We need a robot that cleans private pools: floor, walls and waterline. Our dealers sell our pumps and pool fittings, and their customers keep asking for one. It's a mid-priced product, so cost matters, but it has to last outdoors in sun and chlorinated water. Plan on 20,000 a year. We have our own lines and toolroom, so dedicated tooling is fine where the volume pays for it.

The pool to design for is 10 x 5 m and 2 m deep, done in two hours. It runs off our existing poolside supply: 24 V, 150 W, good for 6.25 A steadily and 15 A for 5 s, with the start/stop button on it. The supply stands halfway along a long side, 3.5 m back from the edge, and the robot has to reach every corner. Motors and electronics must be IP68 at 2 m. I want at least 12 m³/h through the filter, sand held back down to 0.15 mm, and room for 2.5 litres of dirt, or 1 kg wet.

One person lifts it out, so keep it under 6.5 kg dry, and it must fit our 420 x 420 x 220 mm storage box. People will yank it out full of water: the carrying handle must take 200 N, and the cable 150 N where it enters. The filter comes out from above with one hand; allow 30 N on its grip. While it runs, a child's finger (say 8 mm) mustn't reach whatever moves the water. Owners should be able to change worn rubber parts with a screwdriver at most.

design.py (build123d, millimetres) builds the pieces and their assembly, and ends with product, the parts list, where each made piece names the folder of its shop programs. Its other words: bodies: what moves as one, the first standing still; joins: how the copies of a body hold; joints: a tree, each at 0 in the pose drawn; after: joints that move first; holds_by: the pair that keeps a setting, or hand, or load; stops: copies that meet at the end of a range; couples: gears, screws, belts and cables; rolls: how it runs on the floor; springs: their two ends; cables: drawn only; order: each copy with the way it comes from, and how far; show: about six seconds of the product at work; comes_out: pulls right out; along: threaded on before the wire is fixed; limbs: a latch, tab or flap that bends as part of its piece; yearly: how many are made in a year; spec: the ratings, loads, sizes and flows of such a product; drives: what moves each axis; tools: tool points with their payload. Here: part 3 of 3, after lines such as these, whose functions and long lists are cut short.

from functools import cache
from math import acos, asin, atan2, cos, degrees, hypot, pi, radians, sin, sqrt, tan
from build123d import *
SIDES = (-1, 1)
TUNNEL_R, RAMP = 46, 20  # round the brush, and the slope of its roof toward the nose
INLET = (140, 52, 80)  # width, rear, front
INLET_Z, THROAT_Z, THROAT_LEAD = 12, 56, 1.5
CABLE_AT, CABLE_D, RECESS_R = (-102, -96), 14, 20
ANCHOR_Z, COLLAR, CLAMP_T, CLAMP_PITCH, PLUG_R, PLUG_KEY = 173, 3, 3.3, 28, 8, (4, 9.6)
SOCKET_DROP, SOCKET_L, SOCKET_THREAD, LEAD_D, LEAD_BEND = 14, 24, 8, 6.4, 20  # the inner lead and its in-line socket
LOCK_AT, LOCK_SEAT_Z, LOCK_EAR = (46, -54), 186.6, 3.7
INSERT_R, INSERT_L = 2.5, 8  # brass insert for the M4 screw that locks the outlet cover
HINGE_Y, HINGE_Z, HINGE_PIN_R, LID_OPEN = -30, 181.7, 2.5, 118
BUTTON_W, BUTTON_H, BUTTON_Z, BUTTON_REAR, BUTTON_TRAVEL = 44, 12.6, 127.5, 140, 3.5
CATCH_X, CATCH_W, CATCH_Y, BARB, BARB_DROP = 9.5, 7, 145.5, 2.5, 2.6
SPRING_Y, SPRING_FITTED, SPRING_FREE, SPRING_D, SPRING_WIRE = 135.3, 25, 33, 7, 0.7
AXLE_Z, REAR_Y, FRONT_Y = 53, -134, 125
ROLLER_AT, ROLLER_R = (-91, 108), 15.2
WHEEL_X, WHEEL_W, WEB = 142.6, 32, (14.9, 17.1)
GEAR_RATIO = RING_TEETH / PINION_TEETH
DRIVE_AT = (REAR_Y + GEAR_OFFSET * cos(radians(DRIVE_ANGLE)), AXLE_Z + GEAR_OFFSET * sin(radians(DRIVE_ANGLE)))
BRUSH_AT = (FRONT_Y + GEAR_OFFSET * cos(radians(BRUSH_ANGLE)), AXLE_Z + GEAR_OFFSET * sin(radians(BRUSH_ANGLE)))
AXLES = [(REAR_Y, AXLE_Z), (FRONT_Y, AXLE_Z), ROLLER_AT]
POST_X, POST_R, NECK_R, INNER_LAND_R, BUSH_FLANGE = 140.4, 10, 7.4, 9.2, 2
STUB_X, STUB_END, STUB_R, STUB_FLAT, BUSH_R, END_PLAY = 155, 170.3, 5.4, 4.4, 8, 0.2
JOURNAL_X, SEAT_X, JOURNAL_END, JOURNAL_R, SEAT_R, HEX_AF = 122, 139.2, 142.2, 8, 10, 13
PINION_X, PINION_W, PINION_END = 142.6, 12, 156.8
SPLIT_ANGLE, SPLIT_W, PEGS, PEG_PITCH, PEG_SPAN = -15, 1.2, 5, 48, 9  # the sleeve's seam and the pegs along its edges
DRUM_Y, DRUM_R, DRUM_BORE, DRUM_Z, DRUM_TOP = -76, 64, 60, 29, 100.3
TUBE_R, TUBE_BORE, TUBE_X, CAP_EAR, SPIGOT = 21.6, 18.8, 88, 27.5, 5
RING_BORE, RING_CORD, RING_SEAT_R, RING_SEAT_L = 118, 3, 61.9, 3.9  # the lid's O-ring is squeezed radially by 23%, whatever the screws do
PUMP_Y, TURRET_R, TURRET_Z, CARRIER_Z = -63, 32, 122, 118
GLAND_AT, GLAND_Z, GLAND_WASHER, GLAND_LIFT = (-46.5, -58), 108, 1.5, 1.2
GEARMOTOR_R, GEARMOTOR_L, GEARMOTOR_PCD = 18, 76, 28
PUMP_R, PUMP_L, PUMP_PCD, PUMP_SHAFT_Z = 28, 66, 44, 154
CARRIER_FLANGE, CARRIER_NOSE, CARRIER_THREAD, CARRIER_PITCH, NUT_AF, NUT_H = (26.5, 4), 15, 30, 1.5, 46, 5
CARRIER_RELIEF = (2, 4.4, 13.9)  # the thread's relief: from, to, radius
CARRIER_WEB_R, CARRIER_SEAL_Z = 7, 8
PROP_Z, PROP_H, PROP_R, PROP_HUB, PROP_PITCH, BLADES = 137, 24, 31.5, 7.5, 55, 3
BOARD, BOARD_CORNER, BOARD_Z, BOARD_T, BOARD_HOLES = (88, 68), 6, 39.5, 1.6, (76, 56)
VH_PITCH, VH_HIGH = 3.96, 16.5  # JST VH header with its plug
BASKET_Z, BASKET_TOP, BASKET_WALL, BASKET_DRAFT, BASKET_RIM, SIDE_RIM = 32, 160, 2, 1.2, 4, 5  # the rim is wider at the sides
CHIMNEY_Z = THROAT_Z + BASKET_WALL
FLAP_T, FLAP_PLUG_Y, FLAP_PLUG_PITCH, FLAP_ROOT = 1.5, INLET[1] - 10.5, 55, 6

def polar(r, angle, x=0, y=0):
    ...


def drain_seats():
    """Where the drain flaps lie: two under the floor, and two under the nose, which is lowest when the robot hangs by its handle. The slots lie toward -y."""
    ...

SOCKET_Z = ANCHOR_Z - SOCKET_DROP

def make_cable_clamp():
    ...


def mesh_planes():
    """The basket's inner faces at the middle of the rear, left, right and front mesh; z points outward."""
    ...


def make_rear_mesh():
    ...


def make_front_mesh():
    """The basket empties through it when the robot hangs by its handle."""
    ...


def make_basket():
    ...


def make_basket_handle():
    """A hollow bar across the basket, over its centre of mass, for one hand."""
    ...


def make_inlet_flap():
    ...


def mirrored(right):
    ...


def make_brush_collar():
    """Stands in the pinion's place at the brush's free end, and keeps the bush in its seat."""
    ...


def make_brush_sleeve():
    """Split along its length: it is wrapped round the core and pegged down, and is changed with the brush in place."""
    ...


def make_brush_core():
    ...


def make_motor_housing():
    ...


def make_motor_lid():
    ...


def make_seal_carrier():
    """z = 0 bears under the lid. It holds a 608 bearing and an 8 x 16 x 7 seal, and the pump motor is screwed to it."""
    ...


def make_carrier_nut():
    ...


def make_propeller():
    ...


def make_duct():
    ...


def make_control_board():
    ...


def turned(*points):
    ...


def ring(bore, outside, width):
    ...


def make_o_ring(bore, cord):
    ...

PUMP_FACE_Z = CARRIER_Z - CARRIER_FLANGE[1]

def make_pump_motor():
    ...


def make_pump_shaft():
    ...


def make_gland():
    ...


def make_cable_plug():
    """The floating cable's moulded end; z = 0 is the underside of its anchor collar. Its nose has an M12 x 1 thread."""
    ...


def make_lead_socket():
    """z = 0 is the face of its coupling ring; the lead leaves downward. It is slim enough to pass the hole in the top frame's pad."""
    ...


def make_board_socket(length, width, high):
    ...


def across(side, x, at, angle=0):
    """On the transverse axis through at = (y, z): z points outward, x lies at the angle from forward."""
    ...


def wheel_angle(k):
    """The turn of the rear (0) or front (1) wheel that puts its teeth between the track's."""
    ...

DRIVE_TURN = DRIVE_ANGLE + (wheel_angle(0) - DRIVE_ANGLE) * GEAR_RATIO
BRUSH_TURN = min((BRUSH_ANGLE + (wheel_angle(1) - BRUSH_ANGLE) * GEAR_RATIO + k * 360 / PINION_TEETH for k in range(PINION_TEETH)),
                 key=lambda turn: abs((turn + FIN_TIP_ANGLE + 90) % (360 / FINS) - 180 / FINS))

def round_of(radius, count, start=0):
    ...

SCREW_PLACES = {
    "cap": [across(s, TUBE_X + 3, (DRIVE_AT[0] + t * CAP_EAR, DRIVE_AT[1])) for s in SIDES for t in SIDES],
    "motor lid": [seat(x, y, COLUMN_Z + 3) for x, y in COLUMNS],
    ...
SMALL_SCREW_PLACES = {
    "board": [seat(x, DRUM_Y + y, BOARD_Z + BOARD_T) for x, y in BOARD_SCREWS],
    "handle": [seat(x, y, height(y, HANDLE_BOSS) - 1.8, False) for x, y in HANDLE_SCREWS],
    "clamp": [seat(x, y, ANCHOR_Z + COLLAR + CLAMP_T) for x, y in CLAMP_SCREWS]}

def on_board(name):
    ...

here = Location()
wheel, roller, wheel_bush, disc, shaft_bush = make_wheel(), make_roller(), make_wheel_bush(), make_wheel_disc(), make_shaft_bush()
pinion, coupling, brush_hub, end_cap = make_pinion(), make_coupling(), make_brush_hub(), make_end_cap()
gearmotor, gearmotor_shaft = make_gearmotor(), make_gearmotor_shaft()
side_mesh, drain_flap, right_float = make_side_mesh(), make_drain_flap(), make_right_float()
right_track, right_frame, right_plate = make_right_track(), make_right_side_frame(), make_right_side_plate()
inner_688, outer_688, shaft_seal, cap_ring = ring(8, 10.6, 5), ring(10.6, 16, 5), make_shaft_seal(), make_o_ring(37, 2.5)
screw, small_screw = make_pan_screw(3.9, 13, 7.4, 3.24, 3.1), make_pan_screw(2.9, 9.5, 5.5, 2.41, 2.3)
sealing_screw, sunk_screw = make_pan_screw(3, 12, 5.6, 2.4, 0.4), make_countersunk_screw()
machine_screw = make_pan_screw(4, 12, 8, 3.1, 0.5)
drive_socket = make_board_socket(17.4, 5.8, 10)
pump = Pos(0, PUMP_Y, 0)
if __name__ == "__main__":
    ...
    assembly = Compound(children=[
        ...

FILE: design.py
        Location((*LOCK_AT, LOCK_SEAT_Z + LOCK_EAR)) * machine_screw,  # Machine screw-1
        Location((*LOCK_AT, LOCK_SEAT_Z)) * turned((2, 0), (2, -INSERT_L), (INSERT_R, -INSERT_L), (INSERT_R, 0)),  # Lock insert-1
        Location((*CABLE_AT, ANCHOR_Z + COLLAR)) * make_cable_clamp(),  # Cable clamp-1
        Location((*CABLE_AT, ANCHOR_Z)) * make_cable_plug(),  # Cable plug-1
        Location((*CABLE_AT, SOCKET_Z)) * make_lead_socket(),  # Lead socket-1
        here * mirrored(right_float),  # Left float-1
        here * right_float,  # Right float-1
        here * make_basket(),  # Basket-1
        mesh_planes()[0].location * make_rear_mesh(),  # Rear mesh-1
        *[plane.location * side_mesh for plane in mesh_planes()[1:3]],  # Side mesh
        mesh_planes()[3].location * make_front_mesh(),  # Front mesh-1
        here * make_basket_handle(),  # Basket handle-1
        Location((0, FLAP_PLUG_Y, CHIMNEY_Z)) * make_inlet_flap(),  # Inlet flap-1
        *[plane.location * drain_flap for plane in drain_seats()],  # Drain flap
        here * mirrored(right_frame),  # Left side frame-1
        here * right_frame,  # Right side frame-1
        here * mirrored(right_plate),  # Left side plate-1
        here * right_plate,  # Right side plate-1
        here * mirrored(right_track),  # Left track-1
        here * right_track,  # Right track-1
        *[across(s, WHEEL_X, AXLES[k], wheel_angle(k)) * wheel for k in (0, 1) for s in SIDES],  # Wheel
        *[across(s, WHEEL_X, ROLLER_AT) * roller for s in SIDES],  # Roller
        *[across(s, POST_X, at, 90) * wheel_bush for at in AXLES for s in SIDES],  # Wheel bush
        *[across(s, STUB_END, at) * disc for at in AXLES for s in SIDES],  # Wheel disc
        *[across(s, JOURNAL_X, at, 90) * shaft_bush for at in (DRIVE_AT, BRUSH_AT) for s in SIDES],  # Shaft bush
        *[across(s, 0, DRIVE_AT, DRIVE_TURN) * coupling for s in SIDES],  # Coupling
        *[across(s, PINION_X, DRIVE_AT, DRIVE_TURN) * pinion for s in SIDES],  # Pinion
        across(1, PINION_X, BRUSH_AT, BRUSH_TURN) * pinion,  # Pinion-3
        across(-1, PINION_X, BRUSH_AT, BRUSH_TURN) * make_brush_collar(),  # Brush collar-1
        across(1, 0, BRUSH_AT, BRUSH_TURN - SPLIT_ANGLE) * make_brush_sleeve(),  # Brush sleeve-1
        Location((0, *BRUSH_AT), (BRUSH_TURN - 90, 0, 0)) * make_brush_core(),  # Brush core-1
        *[across(s, 0, BRUSH_AT, BRUSH_TURN) * brush_hub for s in SIDES],  # Brush hub
        here * make_motor_housing(),  # Motor housing-1
        here * make_motor_lid(),  # Motor lid-1
        Location((0, DRUM_Y, DRUM_TOP - RING_SEAT_L / 2)) * make_o_ring(RING_BORE + 0.5, RING_CORD),  # Housing ring-1
        Location((*GLAND_AT, GLAND_Z + GLAND_LIFT)) * make_gland(),  # Gland-1
        Location((*GLAND_AT, GLAND_Z - (GLAND_WASHER - GLAND_LIFT) / 2)) * ring(12, 16, GLAND_WASHER),  # Gland washer-1
        *[across(s, TUBE_X, DRIVE_AT) * end_cap for s in SIDES],  # End cap
        *[across(s, TUBE_X - 1.65, DRIVE_AT) * cap_ring for s in SIDES],  # Cap ring
        *[across(s, TUBE_X, DRIVE_AT) * outer_688 for s in SIDES],  # Drive bearing outer
        *[across(s, TUBE_X, DRIVE_AT) * inner_688 for s in SIDES],  # Drive bearing inner
        *[across(s, TUBE_X + 7, DRIVE_AT) * shaft_seal for s in SIDES],  # Shaft seal
        *[across(s, TUBE_X - SPIGOT, DRIVE_AT) * gearmotor for s in SIDES],  # Gearmotor
        *[across(s, TUBE_X - SPIGOT, DRIVE_AT, DRIVE_TURN) * gearmotor_shaft for s in SIDES],  # Gearmotor shaft
        *[across(s, TUBE_X + 3, DRIVE_AT) * p * sealing_screw for s in SIDES for p in round_of(GEARMOTOR_PCD / 2, 4, 45)],  # Sealing screw
        pump * Pos(Z=CARRIER_Z) * make_seal_carrier(),  # Seal carrier-1
        pump * Pos(Z=CARRIER_Z + 0.78) * make_o_ring(30, 2),  # Carrier ring-1
        pump * Pos(Z=TURRET_Z) * make_carrier_nut(),  # Carrier nut-1
        pump * Pos(Z=CARRIER_Z - 1) * ring(12.5, 22, 7),  # Pump bearing outer-1
        pump * Pos(Z=CARRIER_Z - 1) * ring(8, 12.5, 7),  # Pump bearing inner-1
        pump * Pos(Z=CARRIER_Z + CARRIER_SEAL_Z) * shaft_seal,  # Shaft seal-3
        pump * Pos(Z=PUMP_FACE_Z) * make_pump_motor(),  # Pump motor-1
        pump * Pos(Z=PUMP_FACE_Z) * make_pump_shaft(),  # Pump shaft-1
        *[pump * Pos(Z=CARRIER_Z) * p * sunk_screw for p in round_of(PUMP_PCD / 2, 3)],  # Pump motor screw
        pump * Pos(Z=PROP_Z) * make_propeller(),  # Propeller-1
        pump * Pos(Z=PUMP_SHAFT_Z + 3) * machine_screw,  # Machine screw-2
        here * make_duct(),  # Duct-1
        Location((0, DRUM_Y, BOARD_Z)) * make_control_board(),  # Control board-1
        Location(on_board("supply")) * make_board_socket(15.8, 8.5, VH_HIGH),  # Supply socket-1
        Location(on_board("pump")) * make_board_socket(7.9, 8.5, VH_HIGH),  # Pump socket-1
        *[Location(on_board(name)) * drive_socket for name in ("left", "right")],  # Drive socket
        *[place * screw for places in SCREW_PLACES.values() for place in places],  # Screw
        *[place * small_screw for places in SMALL_SCREW_PLACES.values() for place in places],  # Small screw
    ])


# ---------------------------------------------------------------- the product

def copies(piece, *numbers):
    return [f"{piece}-{n}" for n in numbers]


def screws(use):
    for piece, places in (("Screw", SCREW_PLACES), ("Small screw", SMALL_SCREW_PLACES)):
        if use in places:
            first = sum(len(places[u]) for u in list(places)[:list(places).index(use)])
            return copies(piece, *range(first + 1, first + 1 + len(places[use])))


def made(folder, material, finish, **more):
    return {"folder": folder, "material": material, "finish": finish, **more}


def thread(male, d, pitch, start, end):
    return {"male": male, "d": d, "pitch": pitch, "from": start, "to": end}


def tapped(radius, count, start=0):
    return [thread(False, 3, 0.5, [*polar(radius, start + 360 * k / count), 0], [*polar(radius, start + 360 * k / count), -6]) for k in range(count)]


def put(names, way=None, travel=60, **more):
    return {"put": [names] if isinstance(names, str) else names, **({"from": way, "travel": travel} if way else {}), **more}


def hinge(name, at, axis=(-1, 0, 0), **more):
    return {"name": name, "type": "hinge", "on": "hull", "moves": name, "at": at, "axis": axis, **more}


UP, DOWN = [0, 0, 1], [0, 0, -1]
HANDS = [(1, -1, "left"), (2, 1, "right")]
MESH_COPIES = ["Rear mesh-1", "Side mesh-1", "Side mesh-2", "Front mesh-1"]
DRAIN_FLAPS = [f"{hand} {place} flap" for place in ("drain", "nose") for _, _, hand in HANDS]
BLUE, GREY, PALE, WHITE, DARK = "#394356 plastic", "#aeb1b8 plastic", "#d5d6e2 plastic", "#ececee plastic", "#34373c plastic"
POM, STAINLESS = "acetal (POM)", {"material": "stainless steel 316", "finish": "stainless steel"}
GEARMOTOR = "DC motor 36 mm, 24 V 12 W, with two-stage planetary gearhead 27:1, 130 rpm, 0.6 N m, and Hall encoder"
PUMP_MOTOR = "DC motor 56 mm, 24 V 60 W, 2800 rpm, 0.2 N m, with ball bearings and thermal cut-out"
WHEEL_DRIVE = {"rated": 1.7, "peak": 4, "speed": 253, "brake": False}  # 0.6 N m and 130 rpm through 13:40


def drive_unit(n, s):
    out = [s, 0, 0]
    return {"group": f"drive {n}", "steps": [
        put(f"End cap-{n}"), put([f"Drive bearing outer-{n}", f"Drive bearing inner-{n}"], [-s, 0, 0], 20), put(f"Cap ring-{n}", [-s, 0, 0], 20),
        put([f"Gearmotor-{n}", f"Gearmotor shaft-{n}"], [-s, 0, 0], 50), put(copies("Sealing screw", *range(4 * n - 3, 4 * n + 1)), out, 30), put(f"Shaft seal-{n}", out, 30)]}


def running_gear(n, s, hand):
    out, axles = [s, 0, 0], (n, n + 2, n + 4)
    return [put([f"Pinion-{n}", "Pinion-3" if s > 0 else "Brush collar-1"], out), put(copies("Wheel bush", *axles), out), put([f"Wheel-{n}", f"Wheel-{n + 2}", f"Roller-{n}"], out),
            put(copies("Wheel disc", *axles), out), put(screws("discs")[3 * n - 3:3 * n], out), put(f"{hand.title()} track-1", in_place="wound"),  # stretched over the wheels
            put(f"{hand.title()} side plate-1", out)]


def side_frame(n, s, hand):
    out = [s, 0, 0]
    return [put(f"Coupling-{n}", out, 80), put(f"{hand.title()} side frame-1", out, 80), put(screws("frames")[4 * n - 4:4 * n], out), put(copies("Shaft bush", n, n + 2), out)]

def gearmotor_lead(s, hand):
    x, y, z = on_board(hand)
    end = s * (TUBE_X - SPIGOT - GEARMOTOR_L + 3)
    return {"d": 4, "finish": "black rubber", "through": [["hull", [end, DRIVE_AT[0], DRIVE_AT[1] + GEARMOTOR_R - 4], UP], ["hull", [(end + x) / 2, (DRIVE_AT[0] + y) / 2, 96], [x - end, y - DRIVE_AT[0], 0]],
                                                         ["hull", [x, y, 76], DOWN], ["hull", [x, y, z + 10], DOWN]]}


def round_pump(r, angle, z, way):
    """A point of a wire that runs round the pump motor, forward (1) or back (-1)."""
    return ["hull", [*polar(r, angle, 0, PUMP_Y), z], [*polar(way, angle + 90), 0]]


def pump_core(s, finish):
    """Its loop makes it 150 mm long, so that the lid can be held 100 mm above the drum."""
    x, y, z = on_board("pump")
    r, high, low = 38 + 1.5 * s, 91, 71
    return {"d": 2.4, "finish": finish, "through": [
        ["hull", [*polar(PUMP_R, -12 - 4 * s, 0, PUMP_Y), high], [*polar(1, -12 - 4 * s), 0]], *[round_pump(r, a, high, 1) for a in (5, 45, 82)],
        ["hull", [*polar(r, 97, 0, PUMP_Y), (high + low) / 2], DOWN], *[round_pump(r, a, low, -1) for a in (82, 50, 18)],
        ["hull", [x, y - s * VH_PITCH / 2, z + VH_HIGH], DOWN]]}


def u_turn(start, end, z, way):
    """Half a circle between two places in plan, from the height z: over the top (1) or under (-1)."""
    along = Vector(end) - Vector(start)
    return [["hull", [*start, z], [0, 0, way]], ["hull", [(start[0] + end[0]) / 2, (start[1] + end[1]) / 2, z + way * along.length / 2], list(along.normalized())], ["hull", [*end, z], [0, 0, -way]]]


def supply_lead():
    """Outside the motor unit, its two loops let the socket be pulled 80 mm up, clear of the rear cover."""
    z, knee = SOCKET_Z - SOCKET_L, (CABLE_AT[0] + 2 * LEAD_BEND, CABLE_AT[1])
    return {"d": LEAD_D, "finish": "black rubber", "through": [*u_turn(CABLE_AT, knee, z, -1), *u_turn(knee, GLAND_AT, z, 1)[1:], ["hull", [*GLAND_AT, DRUM_TOP], DOWN]]}


def supply_cores():
    """Inside, the lead's four cores make a loop of 160 mm, so that the lid can be held 100 mm above the drum."""
    (x, y, z), knee, middle = on_board("supply"), (-24, -29), 74
    return {"d": 4.5, "finish": "black rubber", "through": [["hull", [*GLAND_AT, DRUM_TOP], DOWN], *u_turn(GLAND_AT, knee, middle, -1), *u_turn(knee, (x, y), middle, 1)[1:],
                                                           ["hull", [x, y, z + VH_HIGH], DOWN]]}


product = {
    "name": "Tracked pool cleaning robot",
    "yearly": 20000,
    "pieces": {
        "Hull": made("hull", "ASA", BLUE),
        "Top frame": made("top_frame", "ASA", BLUE),
        "Handle": made("handle", "ASA", BLUE),
        "Handle pocket": made("handle_pocket", "ASA", BLUE),
        "Rear cover": made("rear_cover", "ASA", BLUE),
        "Lid": made("lid", "ASA", BLUE),
        "Button": made("button", POM, DARK),
        "Button retainer": made("button_retainer", "ASA", DARK),
        "Button spring": made("button_spring", "stainless steel 304", "stainless steel"),
        "Outlet cover": made("outlet_cover", "ASA", BLUE),
        "Cable clamp": made("cable_clamp", "ASA", DARK),
        "Left float": made("left_float", "foam", "white foam"),
        "Right float": made("right_float", "foam", "white foam"),
        "Basket": made("basket", "PP", WHITE),
        "Rear mesh": made("rear_mesh", "fabric", "light grey fabric"),
        "Side mesh": made("side_mesh", "fabric", "light grey fabric"),
        "Front mesh": made("front_mesh", "fabric", "light grey fabric"),
        "Basket handle": made("basket_handle", "PP", WHITE),
        "Inlet flap": made("inlet_flap", "rubber EPDM", "black rubber"),
        "Drain flap": made("drain_flap", "rubber EPDM", "black rubber"),
        "Left side frame": made("left_side_frame", "ASA", BLUE),
        "Right side frame": made("right_side_frame", "ASA", BLUE),
        "Left side plate": made("left_side_plate", "ASA", BLUE),
        "Right side plate": made("right_side_plate", "ASA", BLUE),
        "Left track": made("left_track", "TPU", GREY),
        "Right track": made("right_track", "TPU", GREY),
        "Wheel": made("wheel", POM, PALE),
        "Roller": made("roller", POM, PALE),
        "Wheel bush": made("wheel_bush", "HDPE", WHITE),
        "Wheel disc": made("wheel_disc", "HDPE", WHITE),
        "Shaft bush": made("shaft_bush", "HDPE", WHITE),
        "Coupling": made("coupling", POM, WHITE),
        "Pinion": made("pinion", POM, WHITE),
        "Brush collar": made("brush_collar", POM, WHITE),
        "Brush sleeve": made("brush_sleeve", "TPE", "#6f767d plastic"),
        "Brush core": made("brush_core", "PVC", "grey plastic"),
        "Brush hub": made("brush_hub", POM, PALE),
        "Motor housing": made("motor_housing", "PBT-GF30", WHITE),
        "Motor lid": made("motor_lid", "PBT-GF30", WHITE, threads=[thread(False, 12, 1.5, [*GLAND_AT, GLAND_Z], [*GLAND_AT, DRUM_TOP])]),
        "End cap": made("end_cap", "PBT-GF30", "dark grey plastic"),
        # The carrier's nut, the propeller's screw and the motors' screws go in with thread lock
        "Seal carrier": made("seal_carrier", "brass C360", "brass", threads=[thread(True, CARRIER_THREAD, CARRIER_PITCH, [0, 0, CARRIER_RELIEF[1]], [0, 0, CARRIER_NOSE])]),
        "Carrier nut": made("carrier_nut", "brass C360", "brass", threads=[thread(False, CARRIER_THREAD, CARRIER_PITCH, [0, 0, 0], [0, 0, NUT_H])]),
        "Propeller": made("propeller", "PP-GF30", "#d3d8c6 plastic"),
        "Duct": made("duct", "ASA", DARK),
        "Control board": made("control_board", "FR4", "green"),
        "Gearmotor": {"bought": GEARMOTOR, "finish": "zinc steel", "material": "steel", "grams": 370, "threads": tapped(GEARMOTOR_PCD / 2, 4, 45)},
        "Gearmotor shaft": {"bought": GEARMOTOR, "grams": 17, **STAINLESS},
        "Pump motor": {"bought": PUMP_MOTOR, "finish": "black paint", "material": "steel", "grams": 730, "threads": tapped(PUMP_PCD / 2, 3)},
        "Pump shaft": {"bought": PUMP_MOTOR, "grams": 35, **STAINLESS, "threads": [thread(False, 4, 0.7, [0, 0, PUMP_SHAFT_Z - PUMP_FACE_Z], [0, 0, PUMP_SHAFT_Z - PUMP_FACE_Z - 12])]},
        "Drive bearing outer": {"bought": "BEARING 688"},
        "Drive bearing inner": {"bought": "BEARING 688"},
        "Pump bearing outer": {"bought": "BEARING 608"},
        "Pump bearing inner": {"bought": "BEARING 608"},
        "Shaft seal": {"bought": "twin-lip shaft seal 8 x 16 x 7", "material": "rubber FKM", "finish": "black rubber", "grams": 2},
        "Housing ring": {"bought": f"ORING {RING_BORE}x{RING_CORD}", "material": "rubber EPDM"},
        "Cap ring": {"bought": "ORING 37x2.5", "material": "rubber EPDM"},
        "Carrier ring": {"bought": "ORING 30x2", "material": "rubber EPDM"},
        "Gland": {"bought": "GLAND M12"},
        "Gland washer": {"bought": "flat sealing washer 12 x 16 x 1.5", "material": "rubber EPDM", "finish": "black rubber", "grams": 0.2},
        "Cable plug": {"bought": "floating cable, 2 x 1.5 and 2 x 0.5 mm2, 14 m, with moulded IP68 plug and anchor collar, 30 V 12 A", "material": "PVC", "finish": GREY, "grams": 14,
                       "threads": [thread(True, 12, 1, [0, 0, -SOCKET_DROP], [0, 0, -SOCKET_DROP - SOCKET_THREAD])]},
        "Lead socket": {"bought": "4-pin IP68 in-line socket on its lead, keyed, with M12 coupling ring, 30 V 12 A", "material": "PVC", "finish": "black plastic", "grams": 12,
                        "threads": [thread(False, 12, 1, [0, 0, 0], [0, 0, -SOCKET_THREAD - 1])]},
        # Each header and its plug are drawn as one block
        "Supply socket": {"bought": "JST VH 4-pin header with its plug, 10 A", "material": "PA6", "finish": "white plastic", "grams": 3},
        "Pump socket": {"bought": "JST VH 2-pin header with its plug, 10 A", "material": "PA6", "finish": "white plastic", "grams": 2},
        "Drive socket": {"bought": "JST XH 6-pin header with its plug, 3 A", "material": "PA6", "finish": "white plastic", "grams": 1},
        "Screw": {"bought": "TAPPING 3.9x13", **STAINLESS},
        "Small screw": {"bought": "TAPPING 2.9x9.5", **STAINLESS},
        "Sealing screw": {"bought": "pan head sealing screw M3 x 12 with captive O-ring", "grams": 1, **STAINLESS, "threads": [thread(True, 3, 0.5, [0, 0, 0], [0, 0, -12])]},
        "Pump motor screw": {"bought": "ISO10642 M3x8", **STAINLESS},
        "Lock insert": {"bought": "INSERT M4x8"},
        "Machine screw": {"bought": "ISO7045 M4x12", **STAINLESS}},
    "bodies": {
        "hull": ["Hull-1"],
        **{f"{hand} drive": [f"Wheel-{n}"] for n, _, hand in HANDS},
        **{f"{hand} front wheel": [f"Wheel-{n + 2}"] for n, _, hand in HANDS},
        **{f"{hand} roller": [f"Roller-{n}"] for n, _, hand in HANDS},
        **{f"{hand} motor shaft": [f"Gearmotor shaft-{n}", f"Drive bearing inner-{n}", f"Coupling-{n}", f"Pinion-{n}"] for n, _, hand in HANDS},
        "brush": ["Brush core-1", "Brush sleeve-1", "Brush hub-1", "Brush hub-2", "Pinion-3", "Brush collar-1"],
        "propeller": ["Pump shaft-1", "Pump bearing inner-1", "Propeller-1", "Machine screw-2"],
        "lid": ["Lid-1"],
        "button": ["Button-1"],
        "basket": ["Basket-1", "Basket handle-1", *MESH_COPIES, "Inlet flap-1"]},
    "joins": [
        *[[mesh, "Basket-1", "overmould"] for mesh in MESH_COPIES],
        ["Basket handle-1", "Basket-1", "weld"],  # ultrasonically, at its two tabs
        ["Lock insert-1", "Rear cover-1", "press"],  # knurled, and melted in
        ["Inlet flap-1", "Basket-1", "snap"],
        ["Brush sleeve-1", "Brush core-1", "snap"],
        *[[flap, "Hull-1", "snap"] for flap in copies("Drain flap", 1, 2, 3, 4)],
        # On the shafts and in the brass the bearings are light presses, secured by retaining compound and drawn at nominal size
        ["Pump bearing outer-1", "Seal carrier-1", "press"],
        ["Pump bearing inner-1", "Pump shaft-1", "press"],
        ["Shaft seal-3", "Seal carrier-1", "press"],
        *[[socket, "Control board-1", "solder"] for socket in ("Supply socket-1", "Pump socket-1", "Drive socket-1", "Drive socket-2")],
        *[join for n, _, hand in HANDS for join in (
            [f"{hand.title()} side plate-1", f"{hand.title()} side frame-1", "snap"], [f"{hand.title()} float-1", "Top frame-1", "press"],
            *([bush, f"{hand.title()} side frame-1", "press"] for bush in copies("Shaft bush", n, n + 2)),
            [f"Drive bearing outer-{n}", f"End cap-{n}", "press"], [f"Drive bearing inner-{n}", f"Gearmotor shaft-{n}", "press"], [f"Shaft seal-{n}", f"End cap-{n}", "press"])]],
    "joints": [
        *[joint for _, s, hand in HANDS for joint in (
            hinge(f"{hand} drive", [s * (WHEEL_X + WHEEL_W * 2 / 3), REAR_Y, AXLE_Z]), hinge(f"{hand} front wheel", [s * (WHEEL_X + WHEEL_W * 2 / 3), FRONT_Y, AXLE_Z]),
            hinge(f"{hand} roller", [s * (WHEEL_X + WHEEL_W * 2 / 3), *ROLLER_AT]), hinge(f"{hand} motor shaft", [s * TUBE_X, *DRIVE_AT]))],
        hinge("brush", [0, *BRUSH_AT]),
        hinge("propeller", [0, PUMP_Y, PROP_Z], UP),
        {"name": "button", "type": "slide", "on": "hull", "moves": "button", "at": [0, CATCH_Y, BUTTON_Z], "axis": [0, -1, 0], "range": [0, BUTTON_TRAVEL]},
        hinge("lid", [0, HINGE_Y, HINGE_Z], [1, 0, 0], range=[0, LID_OPEN], after={"button": BUTTON_TRAVEL}, holds_by=["Button-1", "Lid-1"]),
        {"name": "basket", "type": "slide", "on": "hull", "moves": "basket", "at": [0, 50, BASKET_TOP], "axis": UP, "range": [0, 140], "comes_out": True, "holds_by": "hand",
         "after": {"button": BUTTON_TRAVEL, "lid": LID_OPEN}}],
    "stops": [
        {"joint": "button", "at": 0, "between": ["Button-1", "Top frame-1"]},
        {"joint": "button", "at": BUTTON_TRAVEL, "between": ["Button-1", "Button retainer-1"]},
        {"joint": "lid", "at": 0, "between": ["Lid-1", "Top frame-1"]},
        {"joint": "lid", "at": LID_OPEN, "between": ["Lid-1", "Top frame-1"]},
        {"joint": "basket", "at": 0, "between": ["Basket-1", "Top frame-1"]}],
    "couples": [
        *[couple for n, _, hand in HANDS for couple in (
            {"follows": f"{hand} motor shaft", "drive": f"{hand} drive", "ratio": GEAR_RATIO, "between": [f"Pinion-{n}", f"Wheel-{n}"]},
            {"follows": f"{hand} front wheel", "drive": f"{hand} drive", "between": [f"Wheel-{n + 2}", f"Wheel-{n}"], "belt": f"{hand.title()} track-1"},
            {"follows": f"{hand} roller", "drive": f"{hand} drive", "between": [f"Roller-{n}", f"Wheel-{n}"], "belt": f"{hand.title()} track-1"})],
        {"follows": "brush", "drive": "right front wheel", "ratio": GEAR_RATIO, "between": ["Pinion-3", "Wheel-4"]}],
    # The wheels run on their tracks, not on the floor, and the two sides may run apart to steer
    "rolls": {"along": [0, 1, 0], "wheels": [[f"{hand} drive", f"Wheel-{n}"] for n, _, hand in HANDS]},
    "limbs": [
        {"name": "inlet flap", "of": "Inlet flap-1", "box": [[-INLET[0], FLAP_ROOT, -1], [INLET[0], 60, 3]],
         "at": [0, FLAP_PLUG_Y + FLAP_ROOT, CHIMNEY_Z + FLAP_T / 2], "axis": [1, 0, 0], "range": [0, 60]},
        *[{"name": name, "of": f"Drain flap-{n}", "box": [[-50, -50, -3], [50, -FLAP_ROOT, 1]],
           "at": list(plane.from_local_coords((0, -FLAP_ROOT, -FLAP_T / 2))), "axis": list(plane.x_dir), "range": [0, 30]} for n, (name, plane) in enumerate(zip(DRAIN_FLAPS, drain_seats()), 1)]],
    "springs": [{"copy": "Button spring-1", "from": ["hull", [0, SPRING_Y, BUTTON_Z]], "to": ["button", [0, SPRING_Y + SPRING_FITTED, BUTTON_Z]]}],
    "drives": [
        *[{"joint": f"{hand} drive", "by": [f"Gearmotor-{n}", f"Gearmotor shaft-{n}"], **WHEEL_DRIVE} for n, _, hand in HANDS],
        {"joint": "propeller", "by": ["Pump motor-1", "Pump shaft-1"], "rated": 0.2, "peak": 0.4, "speed": 16800, "brake": False}],
    "tools": [{"on": "Basket-1", "at": [0, 45, 80], "payload_kg": 1}],
    # Rails: 24 V from the 150 W poolside supply, a type for motor loads: 6.25 A steadily and 15 A for 5 s. The robot takes 4.7 A at rated load and 9.9 A with all motors at their limits.
    # It comes by two cores of the floating cable, the 12 A plug and the lead to J1 and a slow 6.3 A fuse, which rides out the peaks and opens on a short.
    # The other two cores carry the serial line, which the TVS array D4 guards at J1. The supply's button is the stop and cuts all drives; it also cuts out when the line falls silent or reports less current than it gives.
    # 3.3 V, 0.1 A from the board's converter feeds the controller, the gyroscope and both Hall encoders.
    # Left gearmotor and encoder: bridge U3, 0.7 A, 2 A peak, six cores from J2. Right gearmotor and encoder: bridge U4, six cores from J3.
    # Pump motor: switch Q1 with a shunt and its amplifier U8, 3.3 A, held to 5.9 A by comparator U7, two cores of 1 mm2 from J4. There are no brakes and no fans.
    "cables": [
        # Only the first 0.1 m of the floating cable is drawn
        {"d": CABLE_D, "finish": "#b4b5ba rubber", "through": [["hull", [*CABLE_AT, ANCHOR_Z + 8], UP], ["hull", [CABLE_AT[0], CABLE_AT[1], 189], UP],
                                                              ["hull", [-78, -94, 230], [0.85, 0.1, 0.52]], ["hull", [-38, -88, 246], [0.95, 0.15, 0.3]]]},
        supply_lead(), supply_cores(),
        pump_core(1, "red rubber"), pump_core(-1, "black rubber"),
        *[gearmotor_lead(s, hand) for _, s, hand in HANDS]],
    "order": [
        *[drive_unit(n, s) for n, s, _ in HANDS],
        {"group": "board", "steps": [put("Control board-1"), put(["Supply socket-1", "Pump socket-1", "Drive socket-1", "Drive socket-2"], UP, 20)]},
        # The lead is drawn through the gland, and its plug crimped on, while the lid is on the bench; J1 and J4 are plugged in with the lid held above the drum
        {"group": "pump", "steps": [
            put("Seal carrier-1"), put(["Pump bearing outer-1", "Pump bearing inner-1"], DOWN, 20), put(["Pump motor-1", "Pump shaft-1"], DOWN), put(copies("Pump motor screw", 1, 2, 3), UP, 30), put("Shaft seal-3", UP, 40),
            put("Carrier ring-1", UP, 50), put("Motor lid-1", UP, 70), put("Carrier nut-1", UP, 40), put("Gland washer-1", UP, 30), put("Gland-1", UP, 30), put("Housing ring-1", DOWN, 70)]},
        {"group": "motor unit", "steps": [
            put("Motor housing-1"), put("@board", UP, 80), put(screws("board"), UP, 80),
            *[step for n, s, _ in HANDS for step in (put(f"@drive {n}", [s, 0, 0], 100), put(screws("cap")[2 * n - 2:2 * n], [s, 0, 0], 30))],
            put("@pump", UP, 70), put(screws("motor lid"), UP), put("Propeller-1", UP, 30), put("Machine screw-2", UP, 30), put("Duct-1", UP), put(screws("duct"), UP, 90)]},
        {"group": "brush", "steps": [put("Brush core-1"), *[put(f"Brush hub-{n}", [s, 0, 0], 30) for n, s, _ in HANDS], put("Brush sleeve-1", in_place="wound")]},
        {"group": "top", "steps": [
            put("Top frame-1"), put("Handle-1", UP, 40), put(screws("handle"), DOWN, 30), put("Handle pocket-1", DOWN, 30), put(screws("pocket"), DOWN),
            put("Button-1", path=[[0, -40, 0], [0, 0, -40]]), put("Button spring-1", [0, -1, 0], 30), put("Button retainer-1", DOWN, 30), put(screws("retainer"), DOWN, 30),
            put(["Left float-1", "Right float-1"], DOWN, 40)]},
        {"group": "cover", "steps": [put("Rear cover-1"), put("Lock insert-1", UP, 20)]},
        # The basket isn't put on: it is moulded round the mesh
        {"group": "basket", "steps": [put(MESH_COPIES), put("Basket-1", DOWN, 150), put("Inlet flap-1", UP, 120), put("Basket handle-1", UP, 30)]},
        # The socket is passed up through the pad as the top comes down. The plug is screwed into it above the cover, and both are pushed back in
        {"group": "cable", "steps": [put("Lead socket-1"), put("Cable plug-1", UP, 20)]},
        put("Hull-1"), put(copies("Drain flap", 1, 2), DOWN, 30), put(copies("Drain flap", 3, 4), [0, *polar(1, RAMP - 90)], 30), put("@motor unit", UP, 150), put(screws("feet"), UP, 150),
        *side_frame(*HANDS[0]), put("@brush", [1, 0, 0], 300), *side_frame(*HANDS[1]),
        *[step for hand in HANDS for step in running_gear(*hand)],
        put("@top", UP, 130), put(screws("top"), UP), put("@basket", UP, 150), put("Lid-1", UP, aside={"Button-1": [0, -BUTTON_TRAVEL, 0]}), put("@cover", UP), put(screws("cover"), UP, 30),
        put("Outlet cover-1", UP, 20), put("Machine screw-1", UP, 30), put("@cable", UP, 60), put("Cable clamp-1", UP, 30), put(screws("clamp"), UP, 30)],
    "show": [
        {"move": {"propeller": 720, "inlet flap": 60}, "seconds": 0.4},
        {"move": {"roll": 300, "propeller": 2880}, "seconds": 1.5, "steady": True},
        {"move": {"roll": 0, "propeller": 5040}, "seconds": 1.5, "steady": True},
        {"move": {"inlet flap": 0, "button": BUTTON_TRAVEL}, "seconds": 0.3},
        {"move": {"lid": LID_OPEN, **dict.fromkeys(DRAIN_FLAPS, 30)}, "seconds": 1},
        {"move": {"basket": 120}, "seconds": 0.9},
        {"move": {"basket": 0}, "seconds": 0.7},
        {"move": {"lid": 0, **dict.fromkeys(DRAIN_FLAPS, 0)}, "seconds": 0.8},
        {"move": {"button": 0}, "seconds": 0.2}],
    # IP68 holds for the motor unit and the plug; the rest is open to the water
    "spec": {"size": [365, 378, 195], "grams": 5750, "volts": 24, "watts": 150, "ip": 68,
             "loads": [{"on": "Handle-1", "newtons": 200, "way": UP}, {"on": "Cable clamp-1", "newtons": 150, "way": UP}, {"on": "Basket handle-1", "newtons": 30, "way": UP}],
             "flows": [{"of": "water", "bar": 0.05, "in": [0, sum(INLET[1:]) / 2, INLET_Z + 2], "out": [0, PUMP_Y + 12, 172], "open": {"inlet flap": 60}, "bore": 25}]},
}
